**Hand-over: benchtop gravimetric diluter for food laboratories**

I visited a laboratory group that tests food for germs. Staff weigh a sample into a bag and top it up with diluent by hand, which is slow and uneven. They want a machine that weighs the bag and pumps diluent until the set ratio is reached. It needs two pumps for two diluents; only one runs at a time.

We supply the working chassis, 300 a year, at a factory cost of 1,800 euros or less. The cover with its keypad, the dispensing arm and the bag holder (1 kg together) are a separate job.

**Targets**
- 25 g of sample to 1:10, so 225 g of diluent, within 20 s and within 2%.
- 2.5 kg on the balance.
- Staff lean on things: allow 100 N downward on the bag holder or a pump.
- Diluent touches only the customer's autoclaved tube, 6.4 mm bore and 1.6 mm wall.
- The arm swings 90° in 2 s or less. With its tubes it takes up to 0.5 N m. If a hand blocks it, no more than 10 N at the nozzle.
- The keypad's stop key kills pumps and arm without relying on software.
- Bench area 500 x 500 mm, cables apart; 12.5 kg complete.
- Mains 115 or 230 V, 60 W.
- Salty diluent may stand 3 mm deep inside without reaching live parts.
- A 9-pin serial port for the laboratory's PC.

**Agreed joints**
- Arm: spigot of 18 mm with a 5 mm snap button 35 mm below its collar; collar 178 mm above the bench. The cover seals on a 22 mm round below the collar.
- Bag holder: 12 mm socket, 127 mm in front of the arm's axis, which is also the nozzle's reach.
- Cover: hooks at the rear onto eight tongues at 20.7 mm pitch. Its display window, 76 x 25 mm, leans 27°.

---

Positions are in mm from the arm's axis: x to the right, y to the rear, z up from the bench.

**1. What 20 seconds and 2% ask for**

225 g in 20 s is 675 mL/min. I aim for 900 mL/min, or 15 s. At that flow, 2% of 225 g (4.5 g) passes in 0.3 s, so the pump must slow down near the end and stop on command. The balance closes the loop.

**2. Pumps that only squeeze the tube**

Gear or piston pumps would wet more than the tube. Peristaltic heads touch only its outside, and a flip-top head takes the tube without threading. A 313-size head gives an estimated 3.6 mL a turn with this tube, so 250 rpm gives 900 mL/min.

A DC motor would need an encoder to stop as finely. A NEMA 34 stepper moves 3.6/200 = 0.018 mL a step. It gives 1.4 N m when slow and 0.9 N m at 400 rpm. What the head takes with this tube must be measured.

Only one pump runs at a time, so two relays switch one driver between the motors. That saves a driver in every machine, for the cost aim.

**3. Keeping the hum out of the balance**

A motor bolted straight to its head would shake the chassis at every step. Each motor therefore hangs behind a steel upright on four rubber mounts of 7.5 N/mm. Its 16 N make it sag 16/(4 x 7.5) = 0.5 mm. The upright's studs stand 0.75 mm high, for this sag and for 0.25 mm of play in the flange holes.

The motor can still move, so an Oldham coupling joins it to a pump shaft in its own bearing on the head's axis. The coupling's bores leave (12 - 9.525)/2 = 1.2 mm each way.

**4. Where things stand**

- *Pumps.* Facing sideways, they would have to be loaded from beside the machine. Facing straight ahead they fit, but the inner tube clamps come closer to the bag. Turned 30° outward they open toward the user and away from the bag.
- *Load cell.* A single-point cell reads the same when the bag hangs off centre. Its cradle is 151 x 85 mm. Lengthwise it would reach y = -202, into the display stand, which begins at y = -177. It lies crosswise.
- *Feet.* A push on a lid's outer corner acts near (212, -50). With feet only at the nose and rear, about 63 N would tip the 10.3 kg chassis. A foot under each pump's axis raises that to 101 N x 121 mm / 89 mm = 137 N. Two more feet support the base under the cradle.

**5. A balance that should survive a hand**

The cell is rated 5 kg, twice the payload, and sinks 0.4 mm at that load. Two screws are set to touch the cradle with 4 kg on the cell, after about 0.3 mm. The cradle stands on four rubber mounts of its own.

**6. An arm that gives way**

The arm's post is a 22 x 2 mm tube, as the spigot and seal ask. Liquid can run down its bore, so it passes through the base and drains underneath. A motor below it would stand in the drips. The gearmotor sits beside it and drives through two equal gears of 38 teeth. At 10 rpm the arm turns 60°/s, or 90° in 1.5 s.

| | N m |
|---|---|
| Needed by the arm | 0.5 |
| Clutch slips | 0.7 |
| Gearmotor | 0.8 |

The clutch has two friction faces: 2 x 0.4 x 80 N x 10.9 mm = 0.7 N m, or 5.5 N at 127 mm. Its spring is set by the length of the hub, so nobody adjusts it. The worm holds the arm without a brake. A cross pin meets two dowels as end stops.

**7. Salt water and mains in one box**

The deck, shelf and display stand are 304 stainless. The transformer and gearmotor lie 5 mm above the deck and the earth lug 8 mm. A boot covers the inlet's tabs.

A switching supply would be lighter and need no voltage selector. I take a 24 V, 100 VA toroid, because 1 g on the cell is only 2 µV at 5 V excitation, and I want no mains-side switching near it. The price is 1.15 kg.

The selector sits in the inlet's fuse drawer. Set to 115 V on 230 V mains, it could put 2 x 32 = 64 V on a capacitor rated 63 V. An acetal lock therefore covers the drawer. Only a screwdriver takes it off, for a blown fuse too.

The stop key clears a latch that cuts the drives' supply. A broken keypad lead does the same. Only the start key sets the latch; the controller can't.

**8. Making 300 a year**

Pressing or moulding tools would be spread over few machines, so nothing of our own needs one.

- *Base, uprights, shelf, rear plate, display stand, cradle, pan:* 304 sheet of 1.5 or 2 mm, laser cut and, except for the base, bent. Bends replace separate stiffeners.
- *Pump plates, selector's lock:* acetal, milled from one side.
- *Spacers, bushes, coupling crosses, peg:* acetal, turned; slots and counterbores milled.
- *Pump shafts, coupling and clutch hubs:* 303 stainless, turned and milled.
- *Gears:* acetal on the post, brass on the clutch, hobbed.
- *Bearing block and gearmotor bracket:* 6061, milled and anodised. Two dowels and a reamed pilot fix the gears' centres.
- *Bought:* heads, motors, driver, cell, gearmotor, display, transformer, inlet, rubber mounts, bearings, clutch linings and spring, fasteners.

**9. Cables**

Two flat ribbons run under the cradle to the display's board. The driver's leads pass a ferrite ring. The arm's switch leads go up through a grommet and over a guard, clear of the gears.

**10. Order of assembly**

1. Press nuts, studs and standoffs into base, uprights and display stand; spot weld these together; fit the feet.
2. Fit pump plates with bearings, then heads, then pump shafts from behind.
3. Fit spacers and mounts, then motors with hubs and crosses; tighten the set screws from above.
4. Fit rear plate, transformer, inlet and earth; set the selector for the customer's mains and screw its lock on.
5. Build the arm drive on the bench and screw it down.
6. Lay the ribbons; fit shelf, guard, main board and driver.
7. Fit the weighing unit and set its stops under 4 kg.
8. Fit the display; test the earth; calibrate.

For service, a head twists off its bayonet. With one cable tie cut, the inlet draws out to the rear with its leads on.

**11. Check against the brief**

| Target | Verdict |
|---|---|
| 225 g in 20 s | 15 s by estimate, before slowing down at the end; to be tested with the head's torque |
| Within 2% | To be tested |
| 2.5 kg | Met: with the holder, under 1 kg, it stays below the stops at 4 kg; cell rated 5 kg |
| 100 N on a pump | Doesn't tip (137 N); base stress, estimated at 170 MPa, to be tested |
| 100 N on the bag holder | To be tested: the cell is safe to 7.5 kg, or 74 N, so the screws must take the rest |
| Diluent only in the tube | Met: the heads touch only its outside |
| Arm: 90° in 2 s, 0.5 N m | Speed met: 1.5 s. Torque not shown: 0.7 N m before slip assumes a friction of 0.4, whose spread is to be measured |
| 10 N at the nozzle | 5.5 N from the clutch and up to 0.5/0.127 = 3.9 N from the tubes make 9.4 N; to be tested, as a slip above 0.77 N m would miss |
| Stop key without software | To be tested with the keypad; the latch needs no software, but neither it nor the keypad's header is modelled yet |
| 500 x 500 mm | Met: chassis 428 x 440 mm, over the screw of the selector's lock |
| 12.5 kg | Met: 10.3 + 1.0 = 11.3 kg |
| 115 or 230 V | Met, by a selector set at the factory for the customer's mains, under a lock that only a tool opens |
| 60 W | Missed at full load: 32 V x 2 A = 64 W before losses. Before release, the driver's current or the pump's top speed must come down until the mains input is 60 W, losses included; whether 225 g then still takes 20 s or less is to be measured |
| 3 mm of spill | Met for live parts, which lie at least 5 mm up; the ribbons, the load cell's cable and the lowest motor leads, all insulated, lie in it |
| Serial port | Socket and ribbon in place; to be tested with a PC |
| Agreed joints | Met in nominal sizes; fits to be tested with the arm, cover and bag holder |
| 1,800 euros | Not costed, which must be done before release; served by the shared driver and tool-free sheet parts |

The model doesn't have the cut in the driver's current or the pump's top speed yet.

Weak spots still open:
- A motor on its mounts bounces at about 22 Hz, close to the rollers' 3 x 400/60 = 20 Hz at top speed. The top speed must drop to the 250 rpm I need (12.5 Hz), or the mounts' stiffness must change; then this needs a test.
- The overload screws sit at one end of the cell and stop only downward loads. What the cell bears upward and sideways must be worked out, and stops added if that is too little.
- The driver's heat goes into stainless sheet, which conducts poorly. Its temperature is to be tested; if too high, an aluminium plate must spread the heat.

design.py (build123d, millimetres) builds the pieces and their assembly, and ends with product, the parts list, where each made piece names the folder of its shop programs. Its other words: bodies: what moves as one, the first standing still; joins: how the copies of a body hold; joints: a tree, each at 0 in the pose drawn; stops: copies that meet at the end of a range; loops: pins that close a linkage; couples: gears, screws, belts and cables; cables: drawn only; order: each copy with the way it comes from, and how far; show: about six seconds of the product at work; carries: the load of its use; yearly: how many are made in a year; spec: the ratings, loads, sizes and flows of such a product; drives: what moves each axis; tools: tool points with their payload. Part 1 of 4:

FILE: design.py
"""Two-pump gravimetric diluter, as an open chassis: its cover, dispensing arm and bag holder are off."""
import math
from functools import cache

from build123d import *


SIDES = (-1, 1)
ON_FLOOR = (Align.CENTER, Align.CENTER, Align.MIN)
HANGING = (Align.CENTER, Align.CENTER, Align.MAX)
FORWARD, REARWARD, DOWNWARD = Rot(90, 0, 0), Rot(-90, 0, 0), Rot(180, 0, 0)
LEFTWARD, RIGHTWARD = Rot(0, -90, 0), Rot(0, 90, 0)

# Fasteners
PITCH = {3: 0.5, 4: 0.7, 5: 0.8, 6: 1}
CLEAR = {3: 3.4, 4: 4.5, 5: 5.5, 6: 6.6}
CLINCH = {3: (4.2, 6.3, 1.5), 4: (5.4, 7.9, 2), 5: (6.4, 8.7, 2), 6: (8.7, 11, 4)}  # shank, body, height
STANDOFF = {3: 4.2, 4: 7.1}
WASHER = {3: (3.2, 7, 0.5), 4: (4.3, 9, 0.8), 5: (5.3, 10, 1), 6: (6.4, 12, 1.6)}
NUT, THIN_NUT = {3: (5.5, 2.4), 4: (7, 3.2), 5: (8, 4.7)}, 2.5  # across flats and height; height of a thin M5 nut
CORE = {3: 2.5, 4: 3.3, 5: 4.2}
LEAD_IN, BREAK = 0.5, 0.4  # chamfers where parts go in, and on other edges
CHIP_ROOM = 2  # drilled under a blind thread
DRILL_POINT = 0.3  # length of a drill's cone, in diameters
REAM_STOCK, REAM_SHORT = 0.2, 0.5  # a reamed hole is drilled so much smaller, and so much deeper

# Stainless sheet, bent at an inside radius of one thickness
THICK, THIN = 2, 1.5
FOOT_D, FOOT_H, FOOT_STUD = 25, 12, 15  # the feet's rubber
DECK = FOOT_H + THICK

# Base
NOSE_Y, NOSE_R, NOSE_ANGLE = -286, 65, 19
WAIST = (97.5, -50)
WING_SEAT = (65, 178.5, 90, 35)  # inner and outer edge, front and rear edge, in the pump's slant
NOSE_FOOT, REAR_FOOT = (0, -250.5), (118, 85)  # the rear feet
SCALE_FOOT = (50, -88)  # under the cradle; the base then rings at 38 Hz, well over the rollers' beat of 20
NOSE_HOLE = (-269, 5)
BASE_HOLES = [(82, -99, 4.5), (62, -184, 5.5), (30.5, -58, 6.5), (70, -141, 22), (97, 39, 10), (98, 54, 10)]  # x, y, diameter; in pairs
DRAIN_D = 23  # the post passes through it, so that what runs down its bore leaves under the base
JIG_HOLE = (0, -195, 4)  # pins the display bracket for welding
# A spill stands up to 3 deep on the deck, so the transformer and the gearmotor lie 5 above it, and the earth's lug 8
EARTH_AT, EARTH_LIFT, EARTH_STUD_L = (-61, 45), 8, 20  # in sight from the left side
EARTH_LUG_D, EARTH_LUG_L, EARTH_LUG_T = 8, 15, 0.8

# Pumps. Each has its own frame: the origin on its axis in the blue plate's front face, y toward the motor
PUMP_ANGLE, PUMP_OUT, PUMP_AHEAD, PUMP_Z = 30, 121.5, 95, 76
PUMPS = [Rot(0, 0, s * PUMP_ANGLE) * Pos(s * PUMP_OUT, -PUMP_AHEAD, PUMP_Z) for s in SIDES]
PUMP_FOOT_AHEAD = 68  # a foot under each pump's axis bears the push that shuts its lid
PUMP_FOOT = tuple(Vector(PUMP_OUT, -PUMP_FOOT_AHEAD).rotate(Axis.Z, PUMP_ANGLE))[:2]
FEET = [NOSE_FOOT, *((s * x, y) for x, y in (REAR_FOOT, PUMP_FOOT, SCALE_FOOT) for s in SIDES)]
PLATE_W, PLATE_T, PLATE_TOP, PLATE_LOW, PLATE_R = 112, 8, 50, -61.5, 6
PLATE_SCREWS = [(s * x, z) for x, z in ((46, 39.5), (42.5, -46)) for s in SIDES]
SINK_D = 9.2
WING_W, WING_TOP, WING_SHOULDER, WING_FLAT, WING_NECK = 110, 60, 50, 40, 48
WING_LOW = DECK - PUMP_Z
GUSSET_TOP, GUSSET_FOOT, WING_RELIEF = 9, 48, 5
WING_FOOT_W, WING_FOOT_L, WING_NOTCH, WING_BORE = 94, 22, 13, 34
TAB_Y, TAB_L, TAB_H, TAB_PLAY = 34, 12, 1.8, 0.2
SPACER_D, SPACER_L, SPACER_BLEND = 12, 18, 16
SPACER_FOOT_D, SPACER_FOOT_L = 15, 2.5
SPACER_WAIST = SPACER_FOOT_L + math.sqrt(SPACER_BLEND ** 2 - (SPACER_BLEND - (SPACER_FOOT_D - SPACER_D) / 2) ** 2)  # where the blend runs out
BOSS_AT, BOSS_L = (0, 38), 12  # a blue boss behind each wing
MOTOR_MOUNT_D, MOTOR_MOUNT_H, MOTOR_STUD, WING_STUD_L = 12.5, 10, 5, 8
MOUNT_D, MOUNT_H, MOUNT_STUD = 15, 8, 10
MOTOR_Y = PLATE_T + THICK + SPACER_L + MOTOR_MOUNT_H
SAG = 0.5

# Stepper motor, NEMA 34: holes on a 69.6 square, pilot 73, shaft 3/8 x 1 1/4 inch with a flat
MOTOR_D, MOTOR_L, MOTOR_TWIST = 82.5, 58, -10
FLANGE_W, FLANGE_T, FLANGE_BLEND, MOTOR_HOLES, MOTOR_PILOT = 80, 5, 30, 69.6, 73
FRONT_CAP_L, REAR_CAP_L = 9, 10
SHAFT_D, SHAFT_L, SHAFT_FLAT, SHAFT_FLAT_L, SHAFT_TIP = 9.525, 31.75, 4.2, 25.4, 0.8
STACK_FROM, STACK_L, STATOR_BORE, YOKE_D, POLE_W = 19, 22, 46, 72, 8
MOTOR_BEARING = (10, 16.4, 30, 9)  # 6200: bore, inner ring, outside, width
MOTOR_BEARINGS = (2, 45)
TIE_BOLT_R, TIE_BOLT_D = 36.5, 3.5
GROMMET_AT = 41
MOTOR_BOLTS = [(MOTOR_HOLES / math.sqrt(2) * math.cos(a), MOTOR_HOLES / math.sqrt(2) * math.sin(a))
               for a in (math.radians(45 + MOTOR_TWIST + 90 * k) for k in range(4))]
# The wing's studs stand high by the sag and by their play in the flange, so that the motor settles on the head's axis
STUD_RISE = SAG + (CLEAR[MOTOR_STUD] - MOTOR_STUD) / 2
WING_STUDS = [(x, z + STUD_RISE) for x, z in MOTOR_BOLTS]

# Pump shaft: a flanged ball bearing holds it on the head's axis, so that its tongue doesn't slide in the rotor's slot
PILOT_L, PILOT_DEPTH = 3, 4.2  # the bayonet plate's pilot, and its bore in the pump plate; the bearing's flange is trapped between the two
PUMP_BEARING, BEARING_RIM_D, BEARING_RIM = (17, 19.9, 26, 5), 28, 1.1  # F6803: bore, inner ring, outside, width; and its flange
BALL_D, BALL_CIRCLE, BALL_PLAY = 2.4, 21.5, 0.04
SEAT_PRESS, RACE_PLAY = 0.05, 0.03  # pressed into the acetal; the shaft slides in with retaining compound, since a turned press fit would close up so thin a bearing
BEARING_Y = PILOT_DEPTH - BEARING_RIM + PUMP_BEARING[3]  # its rear face
RACE_L, ABUTMENT_D, ABUTMENT_L, DISC_T, HOLLOW_DEPTH = 5.5, 19, 1, 3, 12.5
TONGUE_D, TONGUE_T, TONGUE_L, TONGUE_TIP, TONGUE_REACH, SLOT_DEPTH = 12, 4, 8, 0.8, 8.5, 9.5

# The motor's shaft passes through hub and cross into the pump shaft's hollow, so that any length from 25 to 33 fits.
# The motor settles within 0.2 of the axis, and the bores leave it 1.2 each way
COUPLING_D, COUPLING_L, GRUB_IN, GRUB_L = 30, 10, 3.5, 10
TENON_W, TENON_H, TENON_PLAY = 8, 5, 0.08
CROSS_L, CROSS_BORE, CROSS_GAP = 13, 12, 0.4
CROSS_Y = BEARING_Y + ABUTMENT_L + DISC_T + CROSS_GAP + CROSS_L  # its rear face
COUPLING_Y = CROSS_Y + CROSS_GAP + COUPLING_L  # the hub is slid up against a feeler, and its set screws are reached from above
GRUBS = [(Pos(0, 0, COUPLING_L - GRUB_IN) * turn, seat) for turn, seat in ((REARWARD, SHAFT_FLAT), (RIGHTWARD, SHAFT_D / 2))]  # the first bears on the flat

# Flip-top peristaltic head, 313 size, on its bayonet plate; depths count forward from the blue plate
ADAPTER_W, ADAPTER_H, ADAPTER_T = 74, 76, 5.5
ADAPTER_SCREW, ADAPTER_PILOT = 20, 38
SPIGOT_D, LUG_D, LUG_W, LUG_T, BAYONET_TURN = 24, 33, 10, 2.5, 45
RELEASE_Z, RELEASE_W, RELEASE_BUTTON, RELEASE_TIP, RELEASE_PAD = -30.5, 8, 33.5, 41.5, 1
RELEASE_ROOT, RELEASE_HELD, RELEASE_LEAF = -11, 3, 1.6
PAWL_D, PAWL_H, LOCK_PLAY = 4, 1.2, 0.1  # 1.4 N m put 38 N on the pawl's upright flank
PAWL = Pos(20, -ADAPTER_T, RELEASE_Z) * FORWARD
HEAD_W, HEAD_TOP, HEAD_SIDE_LOW, HEAD_LOW = 81, 36.5, -19, -39
BODY_FRONT, CHEEK_FRONT, COVER_REAR, COVER_APEX, COVER_DOME = 19, 29.5, 45.5, 61, 100
SILL_Z, JAW_Z, SHOULDER_Z, COVER_CROWN = -16.5, 9, 23.5, 14
TRACK_W, TRACK_NOSE_W, TRACK_CORNER, TRACK_FRONT, RIB_X = 63, 58, 45, 49.5, 18
TRACK_STEP, TRACK_BOSS, JAW_TEETH = 2, 36, 5
TRACK_R, TUBE_PLANE, TUBE_D = 25, 37.5, 9.6  # takes tube of 6.4 bore and 1.6 wall
ROLLER_D, ROLLER_R, ROLLER_FROM, ROLLER_L, ROLLER_PIN = 14, 15.4, 28, 18, 5
ROTOR_D, ROTOR_CHEEK = 41, 2.5
HEAD_BEARING = (8, 12.5, 22, 7)  # 608
HEAD_BEARINGS = (11, 51)
PIVOT_D, PIVOT_Z, CRANK, CRANK_SHUT, LID_OPEN, LID_PIN = 16.5, 32.5, 9, -50, 95, 4  # the crank
CRANK_D = PIVOT_D + CRANK * math.cos(math.radians(CRANK_SHUT))
CRANK_Z = PIVOT_Z + CRANK * math.sin(math.radians(CRANK_SHUT))
LID_ROWS = [(36.5, 36, 32.5, 53, 59), (34, 36.5, 33, 53.5, 60), (30, 37, 33.5, 52, 57),
            (26, 37.5, 34.5, 52, 57), (24.5, 38, 37, 53.5, 59.5), (8, 38.5, 37.5, 54, 60)]  # height, half widths at rear and front, depth of corner and middle
CLAMP_X, WHEEL_D, CHEEK_W, CHEEK_TOP = 36, 15, 9, 22.3
GAP = 0.3  # between the head's mouldings

# Shelf and rear plate
SHELF_W, SHELF_Z, WALL_Y, TOE_Y = 133, 66, -22.5, -48.5
DRIVER_TAB_W, DRIVER_TAB_TOP, OPENING_W, OPENING_Y = 83, 103, 89, 20
SLIT_X, SLIT_W = 30, 2  # parts the top under the board, so that each side bends past the tab
WINDOW_W, WINDOW_TOP, WINDOW_Y = 101, 24, -29
TOE_SCREWS = [(s * 54, -41.5) for s in SIDES]
REAR_Y, REAR_W, REAR_TOP = 141, 174, 96.5
TEETH, TOOTH_PITCH, TOOTH_W, TOOTH_TIP, TOOTH_H = 8, 20.7, 10, 4.5, 10.5
REAR_FOOT_L, LIP_Z = 17, 50.5
REAR_FOOT_SCREWS = [(s * 72, 132) for s in SIDES]
LIP_SCREWS = [(s * 55, 56.5) for s in SIDES]
INLET_AT, INLET_CUT, INLET_EARS, INLET_DEPTH = (-42, 35.5), (58, 28), 67, 36  # IEC 60320 C14
SERIAL_AT, SERIAL_CUT, SERIAL_EARS, SERIAL_DEPTH = (28, 36), (19.6, 11.2), 25, 10  # D-sub 9
PANEL_SCREWS, JACK_POSTS = ([(x + s * ears / 2, z) for s in SIDES] for (x, z), ears in ((INLET_AT, INLET_EARS), (SERIAL_AT, SERIAL_EARS)))
INLET_FLANGE, SERIAL_FLANGE, JACK_HOLE, JACK_STUD = 2.5, 1, 3.1, 6
DRAWER_X, DRAWER = 21, (11, 19, 2.5)  # the fuse drawer, which holds the voltage selector too; the switch is as large
SELECTOR_LOCK, LOCK_SEAT = (22, 25, 6), 3.5  # keeps the drawer shut; its seat reaches so far to each side of the screw
BOOT_FROM, BOOT_L, BOOT_WALL = 6.5, 56, 1.2  # covers the inlet's live tabs, and leaves 25 for their receptacles
PRIMARY_AT, PRIMARY_D, EARTH_WIRE_AT, EARTH_WIRE_D = (-23, 6.5), 6, (-4, 0), 2.2  # where the leads leave the boot
MAINS_TIE_AT, MAINS_TIE_SPAN, TIE_W, TIE_T, TIE_HOLE = (-56, 80), 10, 2.5, 1, 3.2  # holds both leads under the shelf
MAINS_TIE_HOLES = [(MAINS_TIE_AT[0] + s * MAINS_TIE_SPAN / 2, MAINS_TIE_AT[1]) for s in SIDES]
TOROID_AT, TOROID_D, TOROID_H, TOROID_SINK = (37, 84), 92, 40, (14, 7)
TOROID_PAD_D, TOROID_PAD_T = 78, 5  # lifts the winding over spills and over the rear plate's foot
TOROID_Z = DECK + TOROID_PAD_T
TOROID_SEAT = TOROID_Z + TOROID_H - TOROID_SINK[1]

# Stepper driver
DRIVER_W, DRIVER_Z, DRIVER_PLATE, DRIVER_H = 63.5, 65, 3.2, 21.5
DRIVER_SCREWS = [(sx * 30, DRIVER_Z + sz * 22.25) for sx in SIDES for sz in SIDES]
DRIVER_PLUG_X, DRIVER_ENTRY = -33, 13
TERMINAL = 5.08

# Main board; its parts are placed in the product's x and y
BOARD_T, BOARD_W, BOARD_L, BOARD_Y, BOARD_LIFT = 1.6, 132, 126, 75.5, 10.5
BOARD_Z = SHELF_Z + BOARD_LIFT
BOARD_TOP = BOARD_Z + BOARD_T
BOARD_SCREWS = [(s * 61, y) for y in (17.5, 132) for s in SIDES]
BOARD_HOLE = 3.2
RELAYS, RELAY_CASE = [(-32, 30), (-14, 109)], (29, 12.7, 15.7)
BULK_CAP_AT, RECTIFIER_AT, FUSE_AT, DISC_CAP_AT = (16.5, 83), (39.5, 83), (-17, 88), (41, 66)
HEAVY_LEADS = [(BULK_CAP_AT, (0, 10, 1, 2), 2), (RECTIFIER_AT, (0, TERMINAL, 1, 4), 1.6), (FUSE_AT, (22.6, 0, 2, 1), 1.5)]  # place, grid, hole
OUTPUT_CAP_AT, INDUCTOR_AT, INPUT_CAP_AT, BUFFER_AT = (-39, 69), (-22, 70), (23, 55), (16, 25)
DRIVER_HEADER, LEFT_HEADER, RIGHT_HEADER, POWER_HEADER = (-57.5, 56), (-57.5, 106.5), (55.5, 114.5), (55.5, 82)
RIBBON_HEADER, PEDAL_HEADER, POWER_LIGHT = (39, 19.5), (-47, 17), (47, 49)
HALL_HEADER, HALL_WAYS = (-29, 18.8), 6  # on the underside, with a way for each core; its mouth faces forward at the edge
HEADER_H, PLUG_TOP, FERRULE_L = 12, 22, 6.5
CONTACT_GRIP = 0.04
RIBBON_PITCH, RIBBON_EXIT = 1.27, 12.5
GUIDE_AT, GUIDE_W, GUIDE_H, GUIDE_WALL, GUIDE_GAP = (30, 29), 25, 8, 1.5, 2  # keeps the wide ribbon on the shelf's wall, away from the gear

# The Hall switches' wires rise through a grommet behind the block, and run forward in a clip, with the shelf and a guard between them and the gears
HALL_GROMMET_AT, HALL_GROMMET_HOLE, HALL_GROMMET = (-12, 48), 16, (13, 20, 2)  # bore, which passes their plug end first; outside; lip
GUARD_LEFT, GUARD_RIGHT, GUARD_FRONT, GUARD_REAR, GUARD_T, GUARD_R = -47, -16, -19, 33, 1.5, 2
GUARD_SCREWS = [(-41, 27), (-28, 27)]
WIRE_CLIP_D, WIRE_CLIP_T, WIRE_CLIP_W, WIRE_CLIP_REACH = 4, 1, 8, 9
WIRE_CLIP = Pos(*GUARD_SCREWS[1], SHELF_Z + GUARD_T) * Rot(0, 0, 90)

# Ferrite ring in its clip
FERRITE_D, FERRITE_BORE, FERRITE_L, CLIP_T, CLIP_W, CLIP_REACH, CLIP_TURN = 42, 27, 15, 1.5, 12.7, 33, -15
CLIP = Pos(*BOARD_SCREWS[0], BOARD_TOP) * Rot(0, 0, CLIP_TURN)
FERRITE = CLIP * Pos(0, -CLIP_REACH, FERRITE_D / 2 + CLIP_T)

# Arm post
POST_D, POST_BORE, POST_TOP, POST_LOW = 22, 18, 178, 9
INDEX_D, INDEX_DOWN = 5, 35  # the snap button in the arm's spigot springs into this hole, which drives and clocks the arm
JOURNAL_D, SWING = 21, 90
BUSH_D, BUSH_L, BUSH_RIM_D, BUSH_RIM = 25, 8, 30, 1.5  # the base traps the lower bush, the post's shoulder the upper one
RUN_PLAY, BUSH_PRESS, PIN_PRESS = 0.08, 0.09, 0.02
BUSH_BORE = JOURNAL_D + 0.11  # closes by this much when the bush is pressed in
BLOCK_W, SPINE_FRONT, SPINE_REAR, BLOCK_TOP = 36, 21, 36, SHELF_Z - THIN
CHEEK_LOW, GAP_LOW, GAP_TOP = 16, 29, 56
BLOCK_SCREW_Y, BLOCK_SCREW_X, TAP_DEPTH = 28.5, 10, 10
MODULE, GEAR_TEETH, BACKLASH, GEAR_Z, GEAR_W = 1, 38, 0.15, 49, 6
GEAR_HUB_D, END_PLAY = 29, 0.1
JOURNAL_L = BLOCK_TOP + BUSH_RIM + END_PLAY - POST_LOW  # with the shoulder on the bush, the cross holes of post and gear are level
PIN_D, PIN_L, PIN_Z, STOP_L, STOP_R = 6, 40, 34.5, 22, 18  # 100 N on the arm's tip put 705 N on a stop, and 250 MPa in the cross pin
STOPS_AT = [(s * at.X, at.Y) for at in [Vector(STOP_R, PIN_D).rotate(Axis.Z, SWING / 2)] for s in SIDES]
MAGNET_D, MAGNET_H, MAGNET_PLAY, HALL_Z, HALL_X, HALL_Y, HALL_L = 4, 2, 0.1, 42, 10.5, 13, 27
MAGNET_DEPTH = (GEAR_HUB_D + JOURNAL_D) / 2 + MAGNET_H + MAGNET_PLAY  # drilled from the hub's far side, so that the post shuts it in
MESH_ANGLE = 170
CLUTCH_AT = (MODULE * GEAR_TEETH * math.cos(math.radians(MESH_ANGLE)), MODULE * GEAR_TEETH * math.sin(math.radians(MESH_ANGLE)))
GEARBOX, GEARBOX_Z, GEARBOX_NOSE, GEARBOX_BOSS = (32, 46, 21.5), 42, 15, (12, 2.5)
DRIVE_SHAFT, DRIVE_FLAT = (6, 15), 2.5
GEARBOX_SCREWS, GEARBOX_TAP = [(s * 9, y) for s in SIDES for y in (-8, 25)], 5.8
CAN_D, CAN_L, CAN_X = 24.4, 31, -3
BRACKET_T, BRACKET_WALL, BRACKET_FRONT, BRACKET_FLANGE, BRACKET_REAR, BRACKET_TOP, BRACKET_SLANT = 3, 4, -8, 22, 37.5, 64, 6
BRACKET_SCREWS, BRACKET_DOWELS = [(31.5, z) for z in (51.5, 59.5)], [(25.5, z) for z in (48.5, 61)]  # y and z on the block's left face
DOWEL_D, DOWEL_L, DOWEL_IN, SLIP_PLAY = 3, 8, 4, 0.03

# Slip clutch: a wave spring presses the gear between two friction rings. Its screw runs down on the hub's end, so nothing is set by feel.
# It slips at 2 faces x 0.4 x 80 N x 10.9 mm = 0.7 N m
COLLAR_D, COLLAR_L, HUB_FLANGE, CLUTCH_D, CLUTCH_FLATS = 17, 5, 1.5, 10, 8.5
LINING_D, LINING_T, RECESS_D, CLUTCH_WEB, LASER_PLAY, WEAR_ROOM = 30, 1, 31, 2, 0.2, 0.5
WAVE_BORE, WAVE_D, WAVE_FREE, WAVE_FITTED, END_WASHER = 11, 15, 6.9, 4.2, 1.2
WEB_Z = GEAR_Z + GEAR_W - CLUTCH_WEB  # the hub's flange lies in a recess under the gear, which lets the gearmotor hang high
HUB_Z = WEB_Z - LINING_T - HUB_FLANGE - COLLAR_L
PRESSURE_Z = GEAR_Z + GEAR_W + LINING_T
HUB_TOP = PRESSURE_Z + THIN + WAVE_FITTED
HUB_BORE_L = GEARBOX_Z + DRIVE_SHAFT[1] - HUB_Z  # the bore's floor stops on the shaft's end

# Weighing unit
SCALE_Y = -127
CELL, CELL_HOLES, CELL_Z = (130, 25, 22), (106, 15), 23.5
FLEXURE_D, FLEXURE_X, FLEXURE_SLOT, CELL_WAIST = 16, 18, 6, 82
CRADLE_L, CRADLE_W, TROUGH_W, CRADLE_Z = 151, 85, 48, 36
TROUGH_Z = CELL_Z - 2 * THICK
CRADLE_MOUNTS = [(sx * 66.5, sy * 36) for sx in SIDES for sy in SIDES]
PAD_L, PAD_W = 24, 40
OVERLOAD_X, OVERLOAD_Y, OVERLOAD_TAB, OVERLOAD_REACH = -47, 35.5, 13, 44
WEIGH_TRAVEL = 0.3  # the overload screws are set to touch with 4 kg on the cell, which leaves about this gap
OVERLOAD_SCREWS = [(OVERLOAD_X, s * OVERLOAD_Y) for s in SIDES]
STOP_PLATE_Z = CELL_Z + CELL[2]
PAN_Z = STOP_PLATE_Z + THICK
PAN_TOP = PAN_Z + THIN
PAN_L, PAN_W, PAN_LIP, PAN_LIP_TOP, PAN_LIP_FOOT, PAN_END, PAN_END_ANGLE = 142, 41, 10, 120, 135, 7, 60
PEG_D, PEG_H, PEG_R, PEG_RIM_D, PEG_RIM = 12, 38, 4, 30, 8.5
PEG_SCREW, PEG_SCREW_L, PEG_THREAD, PEG_SINK = (9.5, 2), 6, 16, (6, 3)  # the threads

# Display, in a frame on the interface board's upper face
DISPLAY_TILT = 27
DISPLAY = Pos(0, -200.5, 55.7) * Rot(DISPLAY_TILT, 0, 0)
PANEL_W, PANEL_L, PANEL_LIFT = 118, 59, 10
PANEL_HOLES = [(s * 55, y) for y in (11, -23.5) for s in SIDES]
SPARE_HOLES, SPARE_D = [(sx * 46, sy * 26.5) for sx in SIDES for sy in SIDES], 2.7
STAND_W, STAND_FRONT, STAND_REAR, STAND_TONGUE, STAND_TIP, STAND_TAB, STAND_REACH = 90, -224, -177, 57, -260.5, 12, 60
LCD, LCD_Y, LCD_LIFT = (100, 40), 0.7, 4
LCD_HOLES = [(sx * 47.5, LCD_Y + sy * 17.5) for sx in SIDES for sy in SIDES]
BEZEL, BEZEL_Y, GLASS = (83, 33, 8.5), -2, (76, 25.5)
LCD_PINS_AT, LCD_PINS = (-18.4, 18), 18
PANEL_RIBBON, CELL_HEADER = (27, 24), (55.5, -6)
KEYPAD_HEADER, PROGRAM_HEADER, BOOT_HEADER, SPARE_ROW = (6.5, -24), (-14.5, -24.5), (10.5, 24), (-17, 27)
PANEL_SERIAL = (12, 2)  # on the underside


# ---------------------------------------------------------------- sketches that several pieces use

def strip(plane, points, thickness):
    """Section of a bent sheet whose middle line runs through the points."""
    with BuildSketch(plane) as section:
        with BuildLine():
            FilletPolyline(*points, radius=1.5 * thickness)
        trace(line_width=thickness)
    return section.sketch.clean()


def both_halves(half):
    """A right-hand outline and its mirror image, as one list of corners."""
    return [*half, *((-x, y) for x, y in reversed(half) if x)]


def slanted(out, ahead):
    """A place on the base, from its distances from the post, along the right pump's wing and forward, square to it."""
    a = math.radians(PUMP_ANGLE)
    return out * math.cos(a) + ahead * math.sin(a), out * math.sin(a) - ahead * math.cos(a)


def drilled(plane, d, depth, core=None, deeper=0):
    """Half section of a blind hole that runs along -y of the plane and ends in the drill's point."""
    core = core or d
    step = [(core / 2, -depth), (core / 2, -depth - deeper)] if deeper else []
    with BuildSketch(plane) as section:
        Polygon((0, 0), (0, -depth - deeper - DRILL_POINT * core), *reversed(step), (d / 2, -depth), (d / 2, 0), align=None)
    return section.sketch


def flanks(plane, width, root, tip, lead):
    """What is milled off both sides of a tenon that stands from root to tip along y of the plane, and ends in a lead-in."""
    x = width / 2
    with BuildSketch(plane) as section:
        Polygon((x, root), (COUPLING_D, root), (COUPLING_D, tip), (x - lead, tip), (x, tip - math.copysign(lead, tip - root)), align=None)
        mirror(about=Plane.YZ)
    return section.sketch


def teeth(z):
    """Involute spur gear outline, 20 degree pressure angle, with a tooth on +x."""
    pitch = MODULE * GEAR_TEETH / 2
    base, root, tip = pitch * math.cos(math.radians(20)), pitch - 1.25 * MODULE, pitch + MODULE
    involute = lambda r: math.tan(a := math.acos(min(base / r, 1))) - a
    half = lambda r: (math.pi * MODULE / 2 - BACKLASH) / (2 * pitch) + involute(pitch) - involute(r)
    at = lambda r, a: (r * math.cos(a), r * math.sin(a))
    step = 2 * math.pi / GEAR_TEETH
    with BuildSketch(Plane.XY.offset(z)) as outline:
        with BuildLine():
            for a in (k * step for k in range(GEAR_TEETH)):
                ThreePointArc(*(at(r, a - half(r)) for r in (root, pitch, tip)))
                ThreePointArc(at(tip, a - half(tip)), at(tip, a), at(tip, a + half(tip)))
                ThreePointArc(*(at(r, a + half(r)) for r in (tip, pitch, root)))
                Line(at(root, a + half(root)), at(root, a + step - half(root)))
        make_face()
    return outline.sketch


def head_outline(depth, half_width, top, crown):
    """The pump head seen from the front: upright sides, a round belly and a flat or arched top."""
    with BuildSketch(Plane.XZ.offset(depth)) as outline:
        with BuildLine():
            Polyline((-half_width, top), (-half_width, HEAD_SIDE_LOW))
            ThreePointArc((-half_width, HEAD_SIDE_LOW), (0, HEAD_LOW), (half_width, HEAD_SIDE_LOW))
            Polyline((half_width, HEAD_SIDE_LOW), (half_width, top))
            if crown > top:
                ThreePointArc((half_width, top), (0, crown), (-half_width, top))
            else:
                Line((half_width, top), (-half_width, top))
        make_face()
    return outline.sketch


def bow_front(z, rear, rear_half, front_half, corner, middle, radius):
    """Plan of the lid or track: straight sides and a bowed front."""
    with BuildSketch(Plane.XY.offset(z)) as plan:
        with BuildLine():
            Polyline((-front_half, -corner), (-rear_half, -rear), (rear_half, -rear), (front_half, -corner))
            ThreePointArc((front_half, -corner), (0, -middle), (-front_half, -corner))
        make_face()
        fillet(plan.vertices().group_by(Axis.Y)[0], radius)
    return plan.sketch


# ---------------------------------------------------------------- chassis

def make_base():
    inner, outer, front, rear = WING_SEAT
    with BuildPart() as base:
        with BuildSketch() as plan:
            with BuildLine():
                nose = CenterArc((0, NOSE_Y + NOSE_R), NOSE_R, -90, 90 - NOSE_ANGLE)
                TangentArc(nose @ 1, WAIST, tangent=nose % 1)
                FilletPolyline(WAIST, slanted(inner, front), slanted(outer, front), slanted(outer, rear),
                               (REAR_W / 2, REAR_Y + THIN), (0, REAR_Y + THIN), radius=3)
                mirror(about=Plane.YZ)
            make_face()
            holes = [(s * x, y, d) for x, y, d in BASE_HOLES for s in SIDES]
            holes += [(0, *NOSE_HOLE), (0, 0, DRAIN_D), JIG_HOLE, (*EARTH_AT, 4), (*TOROID_AT, CLINCH[5][0])]
            holes += [(*at, CLINCH[6][0]) for at in FEET] + [(*at, CLINCH[4][0]) for at in TOE_SCREWS + REAR_FOOT_SCREWS]
            holes += [(x, SCALE_Y + y, STANDOFF[4]) for x, y in CRADLE_MOUNTS]
            holes += [(s * BLOCK_SCREW_X, BLOCK_SCREW_Y, CLEAR[4]) for s in SIDES]
            for x, y, d in holes:
                with Locations((x, y)):
                    Circle(d / 2, mode=Mode.SUBTRACT)
            with Locations(*(pump * Pos(s * (WING_W - THICK) / 2, PLATE_T + TAB_Y, -PUMP_Z) for pump in PUMPS for s in SIDES)):
                Rectangle(THICK + TAB_PLAY, TAB_L + TAB_PLAY, mode=Mode.SUBTRACT)
        extrude(amount=THICK)
    return base.part


WING_NUTS = PLATE_SCREWS + [(sx * ADAPTER_SCREW, sz * ADAPTER_SCREW) for sx in SIDES for sz in SIDES]


def make_wing():
    """Upright for one pump, with two gussets and a foot; the origin is on the pump's axis in its front face."""
    x, m, sill = (WING_W - THICK) / 2, THICK / 2, WING_LOW + WING_RELIEF
    a, b = TAB_Y - TAB_L / 2, TAB_Y + TAB_L / 2
    with BuildPart() as wing:
        extrude(strip(Plane.XY.offset(WING_TOP), [(-x, GUSSET_FOOT), (-x, m), (x, m), (x, GUSSET_FOOT)], THICK),
                amount=WING_TOP - WING_LOW + TAB_H, dir=(0, 0, -1))
        with BuildSketch(Plane.YZ):
            Polygon((-1, sill), (3 * THICK, sill), (3 * THICK, WING_LOW), (a, WING_LOW), (a, WING_LOW - TAB_H), (b, WING_LOW - TAB_H),
                    (b, WING_LOW), (GUSSET_FOOT, WING_LOW), (GUSSET_FOOT, sill), (GUSSET_TOP, WING_SHOULDER), (GUSSET_TOP, WING_TOP), (-1, WING_TOP), align=None)
        extrude(amount=WING_W, both=True, mode=Mode.INTERSECT)
        with BuildSketch(Plane.XZ):
            Polygon((WING_NECK, WING_SHOULDER), (WING_W, WING_SHOULDER), (WING_W, WING_TOP), (WING_FLAT, WING_TOP), align=None)
            mirror(about=Plane.YZ)
        extrude(amount=GUSSET_FOOT, both=True, mode=Mode.SUBTRACT)
        extrude(strip(Plane.YZ, [(m, sill), (m, WING_LOW + m), (WING_FOOT_L, WING_LOW + m)], THICK), amount=WING_FOOT_W / 2, both=True)
        with BuildSketch(Plane.XY.offset(WING_LOW)):
            with Locations((0, PUMP_AHEAD - PLATE_T - PUMP_FOOT_AHEAD + WING_NOTCH / 2)):
                SlotCenterToCenter(WING_NOTCH, WING_NOTCH, rotation=90)  # passes the foot's nut
        extrude(amount=THICK, mode=Mode.SUBTRACT)
        with BuildSketch(Plane.XZ):
            Circle(WING_BORE / 2)
            with Locations(*WING_NUTS):
                Circle(CLINCH[4][0] / 2)
            with Locations(*WING_STUDS, BOSS_AT):
                Circle(MOTOR_STUD / 2)
        extrude(amount=-THICK, mode=Mode.SUBTRACT)
    return wing.part


def make_shelf():
    """Carries the main board; the driver's tab is lanced out of its top. The origin is on the floor under the post."""
    m, corner, sill = THIN / 2, 6, SHELF_Z - 4
    with BuildPart() as shelf:
        extrude(strip(Plane.YZ, [(TOE_Y, DECK + m), (WALL_Y + m, DECK + m), (WALL_Y + m, SHELF_Z - m), (REAR_Y - m, SHELF_Z - m), (REAR_Y - m, LIP_Z)], THIN),
                amount=SHELF_W / 2, both=True)
        chamfer(shelf.edges().filter_by(Axis.Z).group_by(Axis.Y)[0], corner)
        with Locations((0, OPENING_Y, sill)):
            Box(OPENING_W, OPENING_Y - WALL_Y, SHELF_Z - sill, align=(Align.CENTER, Align.MAX, Align.MIN), mode=Mode.SUBTRACT)
        with Locations((SLIT_X, REAR_Y, LIP_Z)):
            Box(SLIT_W, REAR_Y, SHELF_Z - LIP_Z, align=(Align.CENTER, Align.MAX, Align.MIN), mode=Mode.SUBTRACT)
        with Locations((0, WINDOW_Y, DECK)):
            Box(WINDOW_W, -WINDOW_Y, WINDOW_TOP - DECK, align=(Align.CENTER, Align.MIN, Align.MIN), mode=Mode.SUBTRACT)
        with BuildSketch(Plane.XZ.offset(-WALL_Y)) as tab:
            with Locations((0, sill)):
                Rectangle(DRIVER_TAB_W, DRIVER_TAB_TOP - sill, align=(Align.CENTER, Align.MIN))
            chamfer(tab.vertices().group_by(Axis.Y)[-1], 3.5)
        extrude(amount=-THIN)
        for y, spots, size in ((WALL_Y, DRIVER_SCREWS, 3), (REAR_Y - THIN, LIP_SCREWS, 4)):
            with BuildSketch(Plane.XZ.offset(-y)):
                with Locations(*spots):
                    Circle(CLINCH[size][0] / 2)
            extrude(amount=-THIN, mode=Mode.SUBTRACT)
        with BuildSketch(Plane.XY.offset(DECK)):
            with Locations(*TOE_SCREWS, (0, BLOCK_SCREW_Y)):
                Circle(CLEAR[4] / 2)
            with Locations(*BOARD_SCREWS):
                Circle(STANDOFF[3] / 2)
            with Locations(*GUARD_SCREWS):
                Circle(CLINCH[3][0] / 2)
            with Locations(HALL_GROMMET_AT):
                Circle(HALL_GROMMET_HOLE / 2)
            with Locations(*MAINS_TIE_HOLES):
                Circle(TIE_HOLE / 2)
        extrude(amount=SHELF_Z, mode=Mode.SUBTRACT)
    return shelf.part


def make_gear_guard():
    """Roofs the clutch in the shelf's opening. The origin is on the post's axis."""
    with BuildPart() as guard:
        with BuildSketch():
            with Locations((GUARD_LEFT, GUARD_FRONT)):
                RectangleRounded(GUARD_RIGHT - GUARD_LEFT, GUARD_REAR - GUARD_FRONT, GUARD_R, align=Align.MIN)
            with Locations(*GUARD_SCREWS):
                Circle(CLEAR[3] / 2, mode=Mode.SUBTRACT)
        extrude(amount=GUARD_T)
    return guard.part


def make_rear_plate():
    """Its teeth hook into the cover. The origin is on the floor under its inner face."""
    m = THIN / 2
    with BuildPart() as plate:
        extrude(strip(Plane.YZ, [(THIN - REAR_FOOT_L, DECK + m), (m, DECK + m), (m, REAR_TOP)], THIN), amount=REAR_W / 2, both=True)
        with BuildSketch(Plane.XZ):
            with Locations((0, REAR_TOP)), GridLocations(TOOTH_PITCH, 0, TEETH, 1):
                Polygon(*both_halves([(TOOTH_W / 2, 0), (TOOTH_W / 2, TOOTH_H / 2), (TOOTH_TIP / 2, TOOTH_H)]), align=None)
        extrude(amount=-THIN)
        with BuildSketch(Plane.XZ):
            for at, cut in ((INLET_AT, INLET_CUT), (SERIAL_AT, SERIAL_CUT)):
                with Locations(at):
                    RectangleRounded(*cut, 1)
            with Locations(*PANEL_SCREWS):
                Circle(CLINCH[3][0] / 2)
            with Locations(*JACK_POSTS):
                Circle(JACK_HOLE / 2)
            with Locations(*LIP_SCREWS):
                Circle(CLEAR[4] / 2)
        extrude(amount=-THIN, mode=Mode.SUBTRACT)
        with Locations(*((x, y - REAR_Y, DECK) for x, y in REAR_FOOT_SCREWS)):
            Hole(CLEAR[4] / 2)
    return plate.part


def make_display_bracket():
    """The origin is on the floor under the post."""
    m, x = THIN / 2, (STAND_W - THIN) / 2
    tab_z = -BOARD_T - PANEL_LIFT
    with BuildPart() as bracket:
        extrude(strip(Plane.XZ.offset(-STAND_FRONT), [(-x, SHELF_Z), (-x, DECK + m), (x, DECK + m), (x, SHELF_Z)], THIN),
                amount=STAND_REAR - STAND_FRONT, dir=(0, 1, 0))
        split(bisect_by=Plane(DISPLAY).offset(tab_z - 2 * THIN), keep=Keep.BOTTOM)
        for hx, hy in PANEL_HOLES:
            s = math.copysign(1, hx)
            extrude(strip(Plane(DISPLAY * Pos(0, hy) * FORWARD), [(s * x, tab_z - 2 * THIN), (s * x, tab_z + m), (s * STAND_REACH, tab_z + m)], THIN),
                    amount=STAND_TAB / 2, both=True)
        with BuildSketch(Plane(DISPLAY).offset(tab_z)):
            with Locations(*PANEL_HOLES):
                Circle(STANDOFF[3] / 2)
        extrude(amount=THIN, mode=Mode.SUBTRACT)
        with BuildSketch(Plane.XY.offset(DECK)) as tongue:
            with Locations((0, STAND_FRONT)):
                Rectangle(STAND_TONGUE, STAND_FRONT - STAND_TIP, align=(Align.CENTER, Align.MAX))
            chamfer(tongue.vertices().group_by(Axis.Y)[0], 9.5)
        extrude(amount=THIN)
        for hx, hy, d in ((*NOSE_FOOT, CLINCH[6][1] + 1), JIG_HOLE):
            with Locations((hx, hy, DECK)):
                Hole(d / 2)
    return bracket.part


# ---------------------------------------------------------------- pump mounting

def make_pump_plate():
    """Lies in XY with its front face at z = 0 and the pump's axis at the origin."""
    with BuildPart() as plate:
        with BuildSketch() as face:
            with Locations((0, PLATE_LOW)):
                Rectangle(PLATE_W, PLATE_TOP - PLATE_LOW, align=(Align.CENTER, Align.MIN))
            fillet(face.vertices().group_by(Axis.Y)[-1], PLATE_R)
        extrude(amount=-PLATE_T)
        CounterBoreHole((PUMP_BEARING[2] - SEAT_PRESS) / 2, ADAPTER_PILOT / 2, PILOT_DEPTH)  # centres the bearing and the bayonet plate
        chamfer(plate.edges().group_by(Axis.Z)[-1], LEAD_IN)
        chamfer(plate.edges().filter_by_position(Axis.Z, -PILOT_DEPTH, -PILOT_DEPTH).sort_by(SortBy.LENGTH)[0], BREAK)
        with Locations(*PLATE_SCREWS):
            CounterSinkHole(CLEAR[4] / 2, SINK_D / 2, counter_sink_angle=90)
        with GridLocations(2 * ADAPTER_SCREW, 2 * ADAPTER_SCREW, 2, 2):
            Hole(CLEAR[4] / 2)
    return plate.part


def make_motor_spacer():
    """It flares toward the wing, at z = 0."""
    r, foot = SPACER_D / 2, SPACER_FOOT_D / 2
    with BuildPart() as spacer:
        with BuildSketch(Plane.XZ):
            with BuildLine():
                Polyline((foot, SPACER_FOOT_L), (foot, 0), (0, 0), (0, SPACER_L), (r, SPACER_L), (r, SPACER_WAIST))
                TangentArc((r, SPACER_WAIST), (foot, SPACER_FOOT_L), tangent=(0, -1))
            make_face()
        revolve(axis=Axis.Z)
        rims = spacer.edges().filter_by(GeomType.CIRCLE).sort_by(Axis.Z)
        chamfer([rims[0], rims[-1]], BREAK)
        Hole(MOTOR_STUD / 2)
    return spacer.part


def make_wing_boss():
    with BuildPart() as boss:
        Cylinder(SPACER_D / 2, BOSS_L, align=ON_FLOOR)
        chamfer(boss.edges().sort_by(Axis.Z)[-1], BREAK)
        Hole(MOTOR_STUD / 2)
    return boss.part


def make_coupling():
    """Hub on the motor's shaft, from z = 0; its tenon runs along x."""
    with BuildPart() as coupling:
        Cylinder(COUPLING_D / 2, COUPLING_L + TENON_H, align=ON_FLOOR)
        Hole(SHAFT_D / 2)
        chamfer(coupling.edges().group_by(Axis.Z)[0], LEAD_IN)
        extrude(flanks(Plane.YZ, TENON_W - TENON_PLAY, COUPLING_L, COUPLING_L + TENON_H, LEAD_IN), amount=COUPLING_D, both=True, mode=Mode.SUBTRACT)
        with Locations(*(at for at, seat in GRUBS)):
            Cylinder(4 / 2, COUPLING_D, align=ON_FLOOR, mode=Mode.SUBTRACT)
    return coupling.part


def make_coupling_cross():
    """The slot at z = 0 slides along x on the hub's tenon, the other along y on the pump shaft's."""
    with BuildPart() as cross:
        Cylinder(COUPLING_D / 2, CROSS_L, align=ON_FLOOR)
        Hole(CROSS_BORE / 2)
        Box(COUPLING_D, TENON_W, TENON_H, align=ON_FLOOR, mode=Mode.SUBTRACT)
        with Locations((0, 0, CROSS_L)):
            Box(TENON_W, COUPLING_D, TENON_H, align=HANGING, mode=Mode.SUBTRACT)
    return cross.part


def make_pump_shaft():
    """z = 0 stops on the bearing's inner ring. Its tenon and its tongue run along y."""
    tip, disc = BEARING_Y + TONGUE_REACH, -ABUTMENT_L - DISC_T
    with BuildPart() as shaft:
        Cylinder((PUMP_BEARING[0] - RACE_PLAY) / 2, RACE_L, align=ON_FLOOR)
        chamfer(shaft.edges().sort_by(Axis.Z)[-1], BREAK)
        Cylinder(TONGUE_D / 2, tip, align=ON_FLOOR)
        chamfer(shaft.edges().sort_by(Axis.Z)[-1], LEAD_IN)
        Cylinder(ABUTMENT_D / 2, ABUTMENT_L, align=HANGING)
        with Locations((0, 0, -ABUTMENT_L)):
            Cylinder(COUPLING_D / 2, DISC_T + TENON_H, align=HANGING)
        with Locations((0, 0, disc - TENON_H)):
            Cylinder(CROSS_BORE / 2, HOLLOW_DEPTH, align=ON_FLOOR, mode=Mode.SUBTRACT)
        extrude(flanks(Plane.XZ, TENON_W - TENON_PLAY, disc, disc - TENON_H, LEAD_IN), amount=COUPLING_D, both=True, mode=Mode.SUBTRACT)
        extrude(flanks(Plane.XZ, TONGUE_T, tip - TONGUE_L, tip, TONGUE_TIP), amount=COUPLING_D, both=True, mode=Mode.SUBTRACT)
    return shaft.part


def make_flanged_ring():
    """Outer ring of the pump shaft's bearing, from its rear face."""
    bore, ring, seat, width = PUMP_BEARING
    with BuildPart() as outer:
        Cylinder(seat / 2, width, align=ON_FLOOR)
        with Locations((0, 0, width)):
            Cylinder(BEARING_RIM_D / 2, BEARING_RIM, align=HANGING)
        Hole(ring / 2)
        with Locations((0, 0, width / 2)):
            Torus(BALL_CIRCLE / 2, (BALL_D + BALL_PLAY) / 2, mode=Mode.SUBTRACT)
    return outer.part


def make_inner_ring():
    bore, ring, seat, width = PUMP_BEARING
    with BuildPart() as inner:
        add(make_ring(bore, ring, width))
        with Locations((0, 0, width / 2)):
            Torus(BALL_CIRCLE / 2, BALL_D / 2)  # its row of balls
    return inner.part

# ---------------------------------------------------------------- stepper motor: bought; z = 0 is the flange's face, the shaft points to +z

def make_motor_flange():
    bore, ring, seat, width = MOTOR_BEARING
    with BuildPart() as flange:
        with BuildSketch() as plan:
            RectangleRounded(FLANGE_W, FLANGE_W, (FLANGE_W - MOTOR_HOLES) / 2)
            Circle(MOTOR_D / 2)
            fillet(plan.vertices().filter_by(lambda v: 1 < min(abs(v.X), abs(v.Y)) < FLANGE_W / 4), FLANGE_BLEND)  # where the round body meets the ears
            with GridLocations(MOTOR_HOLES, MOTOR_HOLES, 2, 2):
                Circle(5.5 / 2, mode=Mode.SUBTRACT)
        extrude(amount=-FLANGE_T)
        Cylinder(MOTOR_D / 2, FRONT_CAP_L, align=HANGING)
        Cylinder(MOTOR_PILOT / 2, 2, align=ON_FLOOR)
        with Locations((0, 0, 0.5)):
            Cylinder(MOTOR_PILOT / 2 - 2, 2, align=ON_FLOOR, mode=Mode.SUBTRACT)
        with PolarLocations(TIE_BOLT_R, 4, 45):
            Cylinder(TIE_BOLT_D / 2 + 1, 2, align=ON_FLOOR, mode=Mode.SUBTRACT)
            Cylinder(TIE_BOLT_D / 2, 3, align=ON_FLOOR)
        Cylinder(seat / 2 + 4, MOTOR_BEARINGS[0] + width, align=HANGING)
        Hole(ring / 2 + 1)
        with Locations((0, 0, -MOTOR_BEARINGS[0])):
            Cylinder(seat / 2, width, align=HANGING, mode=Mode.SUBTRACT)
        with BuildSketch(Plane.XY.offset(-FLANGE_T)):
            Circle(YOKE_D / 2)
            Circle(seat / 2 + 4, mode=Mode.SUBTRACT)
        extrude(amount=-FRONT_CAP_L, mode=Mode.SUBTRACT)
    return flange.part


def make_motor_stator():
    with BuildPart() as stator:
        with BuildSketch(Plane.XY.offset(-STACK_FROM)):
            Circle(STATOR_BORE / 2 + 2)
            with PolarLocations(STATOR_BORE / 2, 8, 22.5):
                Rectangle(8, 3, mode=Mode.SUBTRACT)
            with PolarLocations((YOKE_D + STATOR_BORE) / 4, 8):
                Rectangle((YOKE_D - STATOR_BORE) / 2 + 2, POLE_W)
            Circle(STATOR_BORE / 2, mode=Mode.SUBTRACT)
        extrude(amount=-STACK_L)
        with BuildSketch(Plane.XY.offset(-FRONT_CAP_L)):
            Circle(MOTOR_D / 2)
            Circle(YOKE_D / 2, mode=Mode.SUBTRACT)
        extrude(amount=FRONT_CAP_L + REAR_CAP_L - MOTOR_L)
        with Locations(Pos(0, 1 - MOTOR_D / 2, -GROMMET_AT) * FORWARD):
            Cylinder(6, 3, align=ON_FLOOR)
    return stator.part


def make_motor_winding():
    inner, outer, turn = STATOR_BORE / 2 + 2.5, YOKE_D / 2 - 3, 5
    with BuildPart() as winding:
        for k in range(8):
            with BuildSketch(Plane(Rot(0, 0, 45 * k) * Pos(inner, 0, -STACK_FROM - STACK_L / 2) * RIGHTWARD)):
                RectangleRounded(STACK_L + 2 * turn, POLE_W + 2 * turn, turn)
                Rectangle(STACK_L, POLE_W, mode=Mode.SUBTRACT)
            extrude(amount=outer - inner)
        with BuildSketch(Plane.XY.offset(1 - STACK_FROM - STACK_L - turn)):
            Circle(outer - 1)
            Circle(outer - 4, mode=Mode.SUBTRACT)
        extrude(amount=-2)
    return winding.part


def make_motor_cap():
    bore, ring, seat, width = MOTOR_BEARING
    with BuildPart() as cap:
        with Locations((0, 0, -MOTOR_L)):
            Cylinder(MOTOR_D / 2, REAR_CAP_L, align=ON_FLOOR)
            chamfer(cap.edges().sort_by(Axis.Z)[0], 1.5)
            Cylinder(seat / 2 + 4, MOTOR_L - MOTOR_BEARINGS[1], align=ON_FLOOR)
            with PolarLocations(TIE_BOLT_R, 4, 45):
                Cylinder(TIE_BOLT_D / 2 + 1, 1.5, align=ON_FLOOR, mode=Mode.SUBTRACT)
        with Locations((0, 0, -MOTOR_BEARINGS[1])):
            Cylinder(seat / 2, width, align=HANGING, mode=Mode.SUBTRACT)
            Cylinder(ring / 2 + 1, width + 1.5, align=HANGING, mode=Mode.SUBTRACT)
    return cap.part


def make_motor_rotor():
    bore, ring, seat, width = MOTOR_BEARING
    front, rear = MOTOR_BEARINGS
    with BuildPart() as rotor:
        Cylinder(SHAFT_D / 2, SHAFT_L, align=ON_FLOOR)
        chamfer(rotor.edges().sort_by(Axis.Z)[-1], SHAFT_TIP)
        Cylinder(bore / 2, rear + width, align=HANGING)
        with Locations((0, 0, -front - width)):
            Cylinder(ring / 2 - 1, rear - front - width, align=HANGING)
        with Locations((0, 0, -STACK_FROM - STACK_L / 2)):
            Cylinder(STATOR_BORE / 2 - 2, STACK_L)
            with Locations((0, 0, STACK_L / 4 + 0.5), (0, 0, -STACK_L / 4 - 0.5)):
                Cylinder(STATOR_BORE / 2 - 0.2, STACK_L / 2 - 1)
        with Locations((0, SHAFT_FLAT, SHAFT_L)):
            Box(SHAFT_D, 2, SHAFT_FLAT_L, align=(Align.CENTER, Align.MIN, Align.MAX), mode=Mode.SUBTRACT)
    return rotor.part


@cache
def make_ring(bore, outside, height):
    """Washers, bearing rings and plain sleeves."""
    with BuildPart() as ring:
        Cylinder(outside / 2, height, align=ON_FLOOR)
        Hole(bore / 2)
    return ring.part


def make_mount_rubber(d, height, sag=0):
    """Its two rims cover the studs' plates; a weight shears the far one toward +y."""
    with BuildPart() as rubber:
        with BuildSketch():
            Circle(d / 2 - 0.3)
        extrude(amount=math.hypot(sag, height), dir=Vector(0, sag, height).normalized())
        with Locations(Pos(0, 0, 0), Pos(0, sag, height) * DOWNWARD):
            Cylinder(d / 2, 2, align=ON_FLOOR)
            Cylinder(d / 2 - 0.5, 1, align=ON_FLOOR, mode=Mode.SUBTRACT)
    return rubber.part


def make_mount_stud(d, thread_d):
    with BuildPart() as stud:
        Cylinder(thread_d / 2, MOUNT_STUD, align=ON_FLOOR)
        chamfer(stud.edges().sort_by(Axis.Z)[-1], 0.5)
        Cylinder(d / 2 - 0.5, 1, align=HANGING)
    return stud.part


# ---------------------------------------------------------------- pump head: bought; most parts lie in the pump's frame

def make_bayonet_plate():
    """The head's lugs go in through the slots and turn behind the lips until they meet the pockets' ends, which take the pump's torque."""
    with BuildPart() as plate:
        with BuildSketch(Plane.XZ):
            RectangleRounded(ADAPTER_W, ADAPTER_H, 1.5)
        extrude(amount=ADAPTER_T)
        with Locations(REARWARD):
            Cylinder(ADAPTER_PILOT / 2 - 0.05, PILOT_L, align=ON_FLOOR)
        chamfer(plate.edges().sort_by(Axis.Y)[-1], 0.5)
        with BuildSketch(Plane.XZ.offset(LUG_T)):
            for turn in (0, BAYONET_TURN / 2, BAYONET_TURN):
                Rectangle(2 * LUG_D, LUG_W + LOCK_PLAY, rotation=turn)
            Circle(LUG_D / 2 + GAP, mode=Mode.INTERSECT)
        extrude(amount=-2 * ADAPTER_T, mode=Mode.SUBTRACT)
        with BuildSketch(Plane.XZ):
            Rectangle(2 * LUG_D, LUG_W + 2 * GAP, rotation=BAYONET_TURN)
            Circle(LUG_D / 2 + GAP, mode=Mode.INTERSECT)
            Circle(SPIGOT_D / 2 + 0.05)
        extrude(amount=ADAPTER_T, both=True, mode=Mode.SUBTRACT)
        with Locations(Pos(0, -ADAPTER_T) * FORWARD), GridLocations(2 * ADAPTER_SCREW, 2 * ADAPTER_SCREW, 2, 2):
            CounterSinkHole(CLEAR[4] / 2, SINK_D / 2, counter_sink_angle=90)
        for x, depth in ((RELEASE_ROOT, RELEASE_LEAF), (RELEASE_ROOT + RELEASE_HELD, ADAPTER_T)):
            with Locations((x, -ADAPTER_T, RELEASE_Z)):
                Box(ADAPTER_W, depth, RELEASE_W + GAP, align=(Align.MIN, Align.MIN, Align.CENTER), mode=Mode.SUBTRACT)  # the release tab's seat, and room for it to bend
    return plate.part


def make_release_tab():
    """A leaf whose pawl springs into the head's back and locks the bayonet; 3.3 mm at the button draw it clear."""
    length = RELEASE_TIP - RELEASE_BUTTON
    with BuildPart() as tab:
        with BuildSketch(Plane.XZ.offset(ADAPTER_T)) as leaf:
            with Locations((RELEASE_ROOT, RELEASE_Z)):
                Rectangle(RELEASE_TIP - RELEASE_ROOT, RELEASE_W, align=(Align.MIN, Align.CENTER))
            fillet(leaf.vertices().group_by(Axis.X)[-1], 3)
        extrude(amount=-RELEASE_LEAF)
        with BuildSketch(Plane.XZ.offset(ADAPTER_T)):
            with Locations((RELEASE_TIP - length / 2, RELEASE_Z)):
                RectangleRounded(length, RELEASE_W, 3)
        extrude(amount=RELEASE_PAD)
        with Locations(Pos(RELEASE_TIP - length / 2, -ADAPTER_T - RELEASE_PAD, RELEASE_Z) * FORWARD), GridLocations(1.7, 0, 3, 1):
            Box(0.8, RELEASE_W - 2, 0.4, align=ON_FLOOR)
        with Locations(PAWL):
            Cylinder(PAWL_D / 2, PAWL_H, align=ON_FLOOR)
    return tab.part


def make_head_body():
    bore, ring, seat, width = HEAD_BEARING
    with BuildPart() as body:
        extrude(head_outline(ADAPTER_T, ADAPTER_W / 2 + 0.5, HEAD_TOP - 0.5, 0), amount=BODY_FRONT - ADAPTER_T, dir=(0, -1, 0))
        extrude(head_outline(BODY_FRONT - 2, HEAD_W / 2, SILL_Z, SILL_Z), amount=COVER_REAR - BODY_FRONT + 2, dir=(0, -1, 0))
        with Locations(Pos(0, -BODY_FRONT) * FORWARD):
            Cylinder(TRACK_R, COVER_REAR, align=ON_FLOOR, mode=Mode.SUBTRACT)
        with BuildSketch(Plane.XZ):
            Rectangle(2 * LUG_D, LUG_W)
            Circle(LUG_D / 2, mode=Mode.INTERSECT)
        extrude(amount=LUG_T)
        with Locations(FORWARD):
            Cylinder(SPIGOT_D / 2, ADAPTER_T, align=ON_FLOOR)
            Cylinder(ring / 2 + 1.5, BODY_FRONT, align=ON_FLOOR, mode=Mode.SUBTRACT)
            with Locations((0, 0, HEAD_BEARINGS[0])):
                Cylinder(seat / 2, BODY_FRONT - HEAD_BEARINGS[0], align=ON_FLOOR, mode=Mode.SUBTRACT)
        with Locations(PAWL):
            Cylinder((PAWL_D + LOCK_PLAY) / 2, PAWL_H + GAP, align=ON_FLOOR, mode=Mode.SUBTRACT)
        for s in SIDES:
            with Locations((s * (TRACK_W / 2 + 5), -BODY_FRONT, HEAD_TOP)):
                Box(10, 2 * (BODY_FRONT - 10), 2 * (HEAD_TOP - SHOULDER_Z + 3), mode=Mode.SUBTRACT)  # room for the lid's ears
            with Locations((s * RIB_X, -BODY_FRONT, HEAD_TOP)):
                Box(2.5 + GAP, 2 * (BODY_FRONT - 10), 2 * (HEAD_TOP - COVER_CROWN), mode=Mode.SUBTRACT)  # guides of the track
            with Locations(Pos(s * TRACK_W / 2, -PIVOT_D, PIVOT_Z) * RIGHTWARD):
                Cylinder(LID_PIN / 2 + 0.05, 14, mode=Mode.SUBTRACT)
            with Locations((s * CLAMP_X, -TUBE_PLANE, HEAD_SIDE_LOW)):
                Cylinder(WHEEL_D / 2 + GAP, 20, align=HANGING, mode=Mode.SUBTRACT)
                Cylinder(2, 10, mode=Mode.SUBTRACT)
    return body.part


def make_head_cover():
    bore, ring, seat, width = HEAD_BEARING
    with BuildPart() as cover:
        extrude(head_outline(COVER_REAR, HEAD_W / 2, JAW_Z + 1, COVER_CROWN), amount=COVER_APEX, dir=(0, -1, 0))
        fillet(cover.edges().filter_by(Axis.Y), 3)
        with Locations((0, COVER_DOME - COVER_APEX, 0)):
            Sphere(COVER_DOME, mode=Mode.INTERSECT)
        fillet(cover.faces().filter_by(GeomType.SPHERE)[0].edges(), 2)
        with Locations(Pos(0, -COVER_REAR) * FORWARD):
            Cylinder(TRACK_R, HEAD_BEARINGS[1] - 1.5 - COVER_REAR, align=ON_FLOOR, mode=Mode.SUBTRACT)
            Cylinder(seat / 2, HEAD_BEARINGS[1] + width - COVER_REAR, align=ON_FLOOR, mode=Mode.SUBTRACT)
            Cylinder(ring / 2 + 1, HEAD_BEARINGS[1] + width + 1 - COVER_REAR, align=ON_FLOOR, mode=Mode.SUBTRACT)
    return cover.part


def make_head_cheek():
    """Closes the head's side behind the tube clamp; the origin is in the middle of its sole."""
    with BuildPart() as cheek:
        Box(CHEEK_W, CHEEK_FRONT - BODY_FRONT, CHEEK_TOP - SILL_Z, align=ON_FLOOR)
        fillet(cheek.edges().filter_by(Axis.Z), 1)
    return cheek.part


def make_tube_clamp():
    """V-jaw that centres the tube; the origin is on its spindle at the pump axis's height, +x is outward."""
    w = COVER_REAR - CHEEK_FRONT - 2 * GAP
    with BuildPart() as clamp:
        with BuildSketch(Plane.XY.offset(SILL_Z)) as plan:
            with Locations((1, 0)):
                Rectangle(12, w)
            fillet(plan.vertices().group_by(Axis.X)[-1], 5)
        extrude(amount=JAW_Z - GAP - SILL_Z)
        with BuildSketch(Plane.YZ) as notch:
            Polygon((0, -3), (w / 2, JAW_Z + 1), (-w / 2, JAW_Z + 1), align=None)
            fillet(notch.vertices().sort_by(Axis.Y)[0], 1.5)
        extrude(amount=w, both=True, mode=Mode.SUBTRACT)
        with Locations((7, 0, -6), (7, 0, -8.5)):
            Box(1, w, 0.6, mode=Mode.SUBTRACT)  # marks for the tube's bore
        with Locations((0, 0, SILL_Z)):
            Cylinder(2, 11, align=ON_FLOOR, mode=Mode.SUBTRACT)
    return clamp.part


def make_thumbwheel():
    with BuildPart() as wheel:
        with BuildSketch():
            Circle(WHEEL_D / 2)
            with PolarLocations(WHEEL_D / 2, 24):
                Rectangle(0.7, 0.7, rotation=45, mode=Mode.SUBTRACT)
        extrude(amount=-4.5)
        Cylinder(2, 12, align=ON_FLOOR)
    return wheel.part
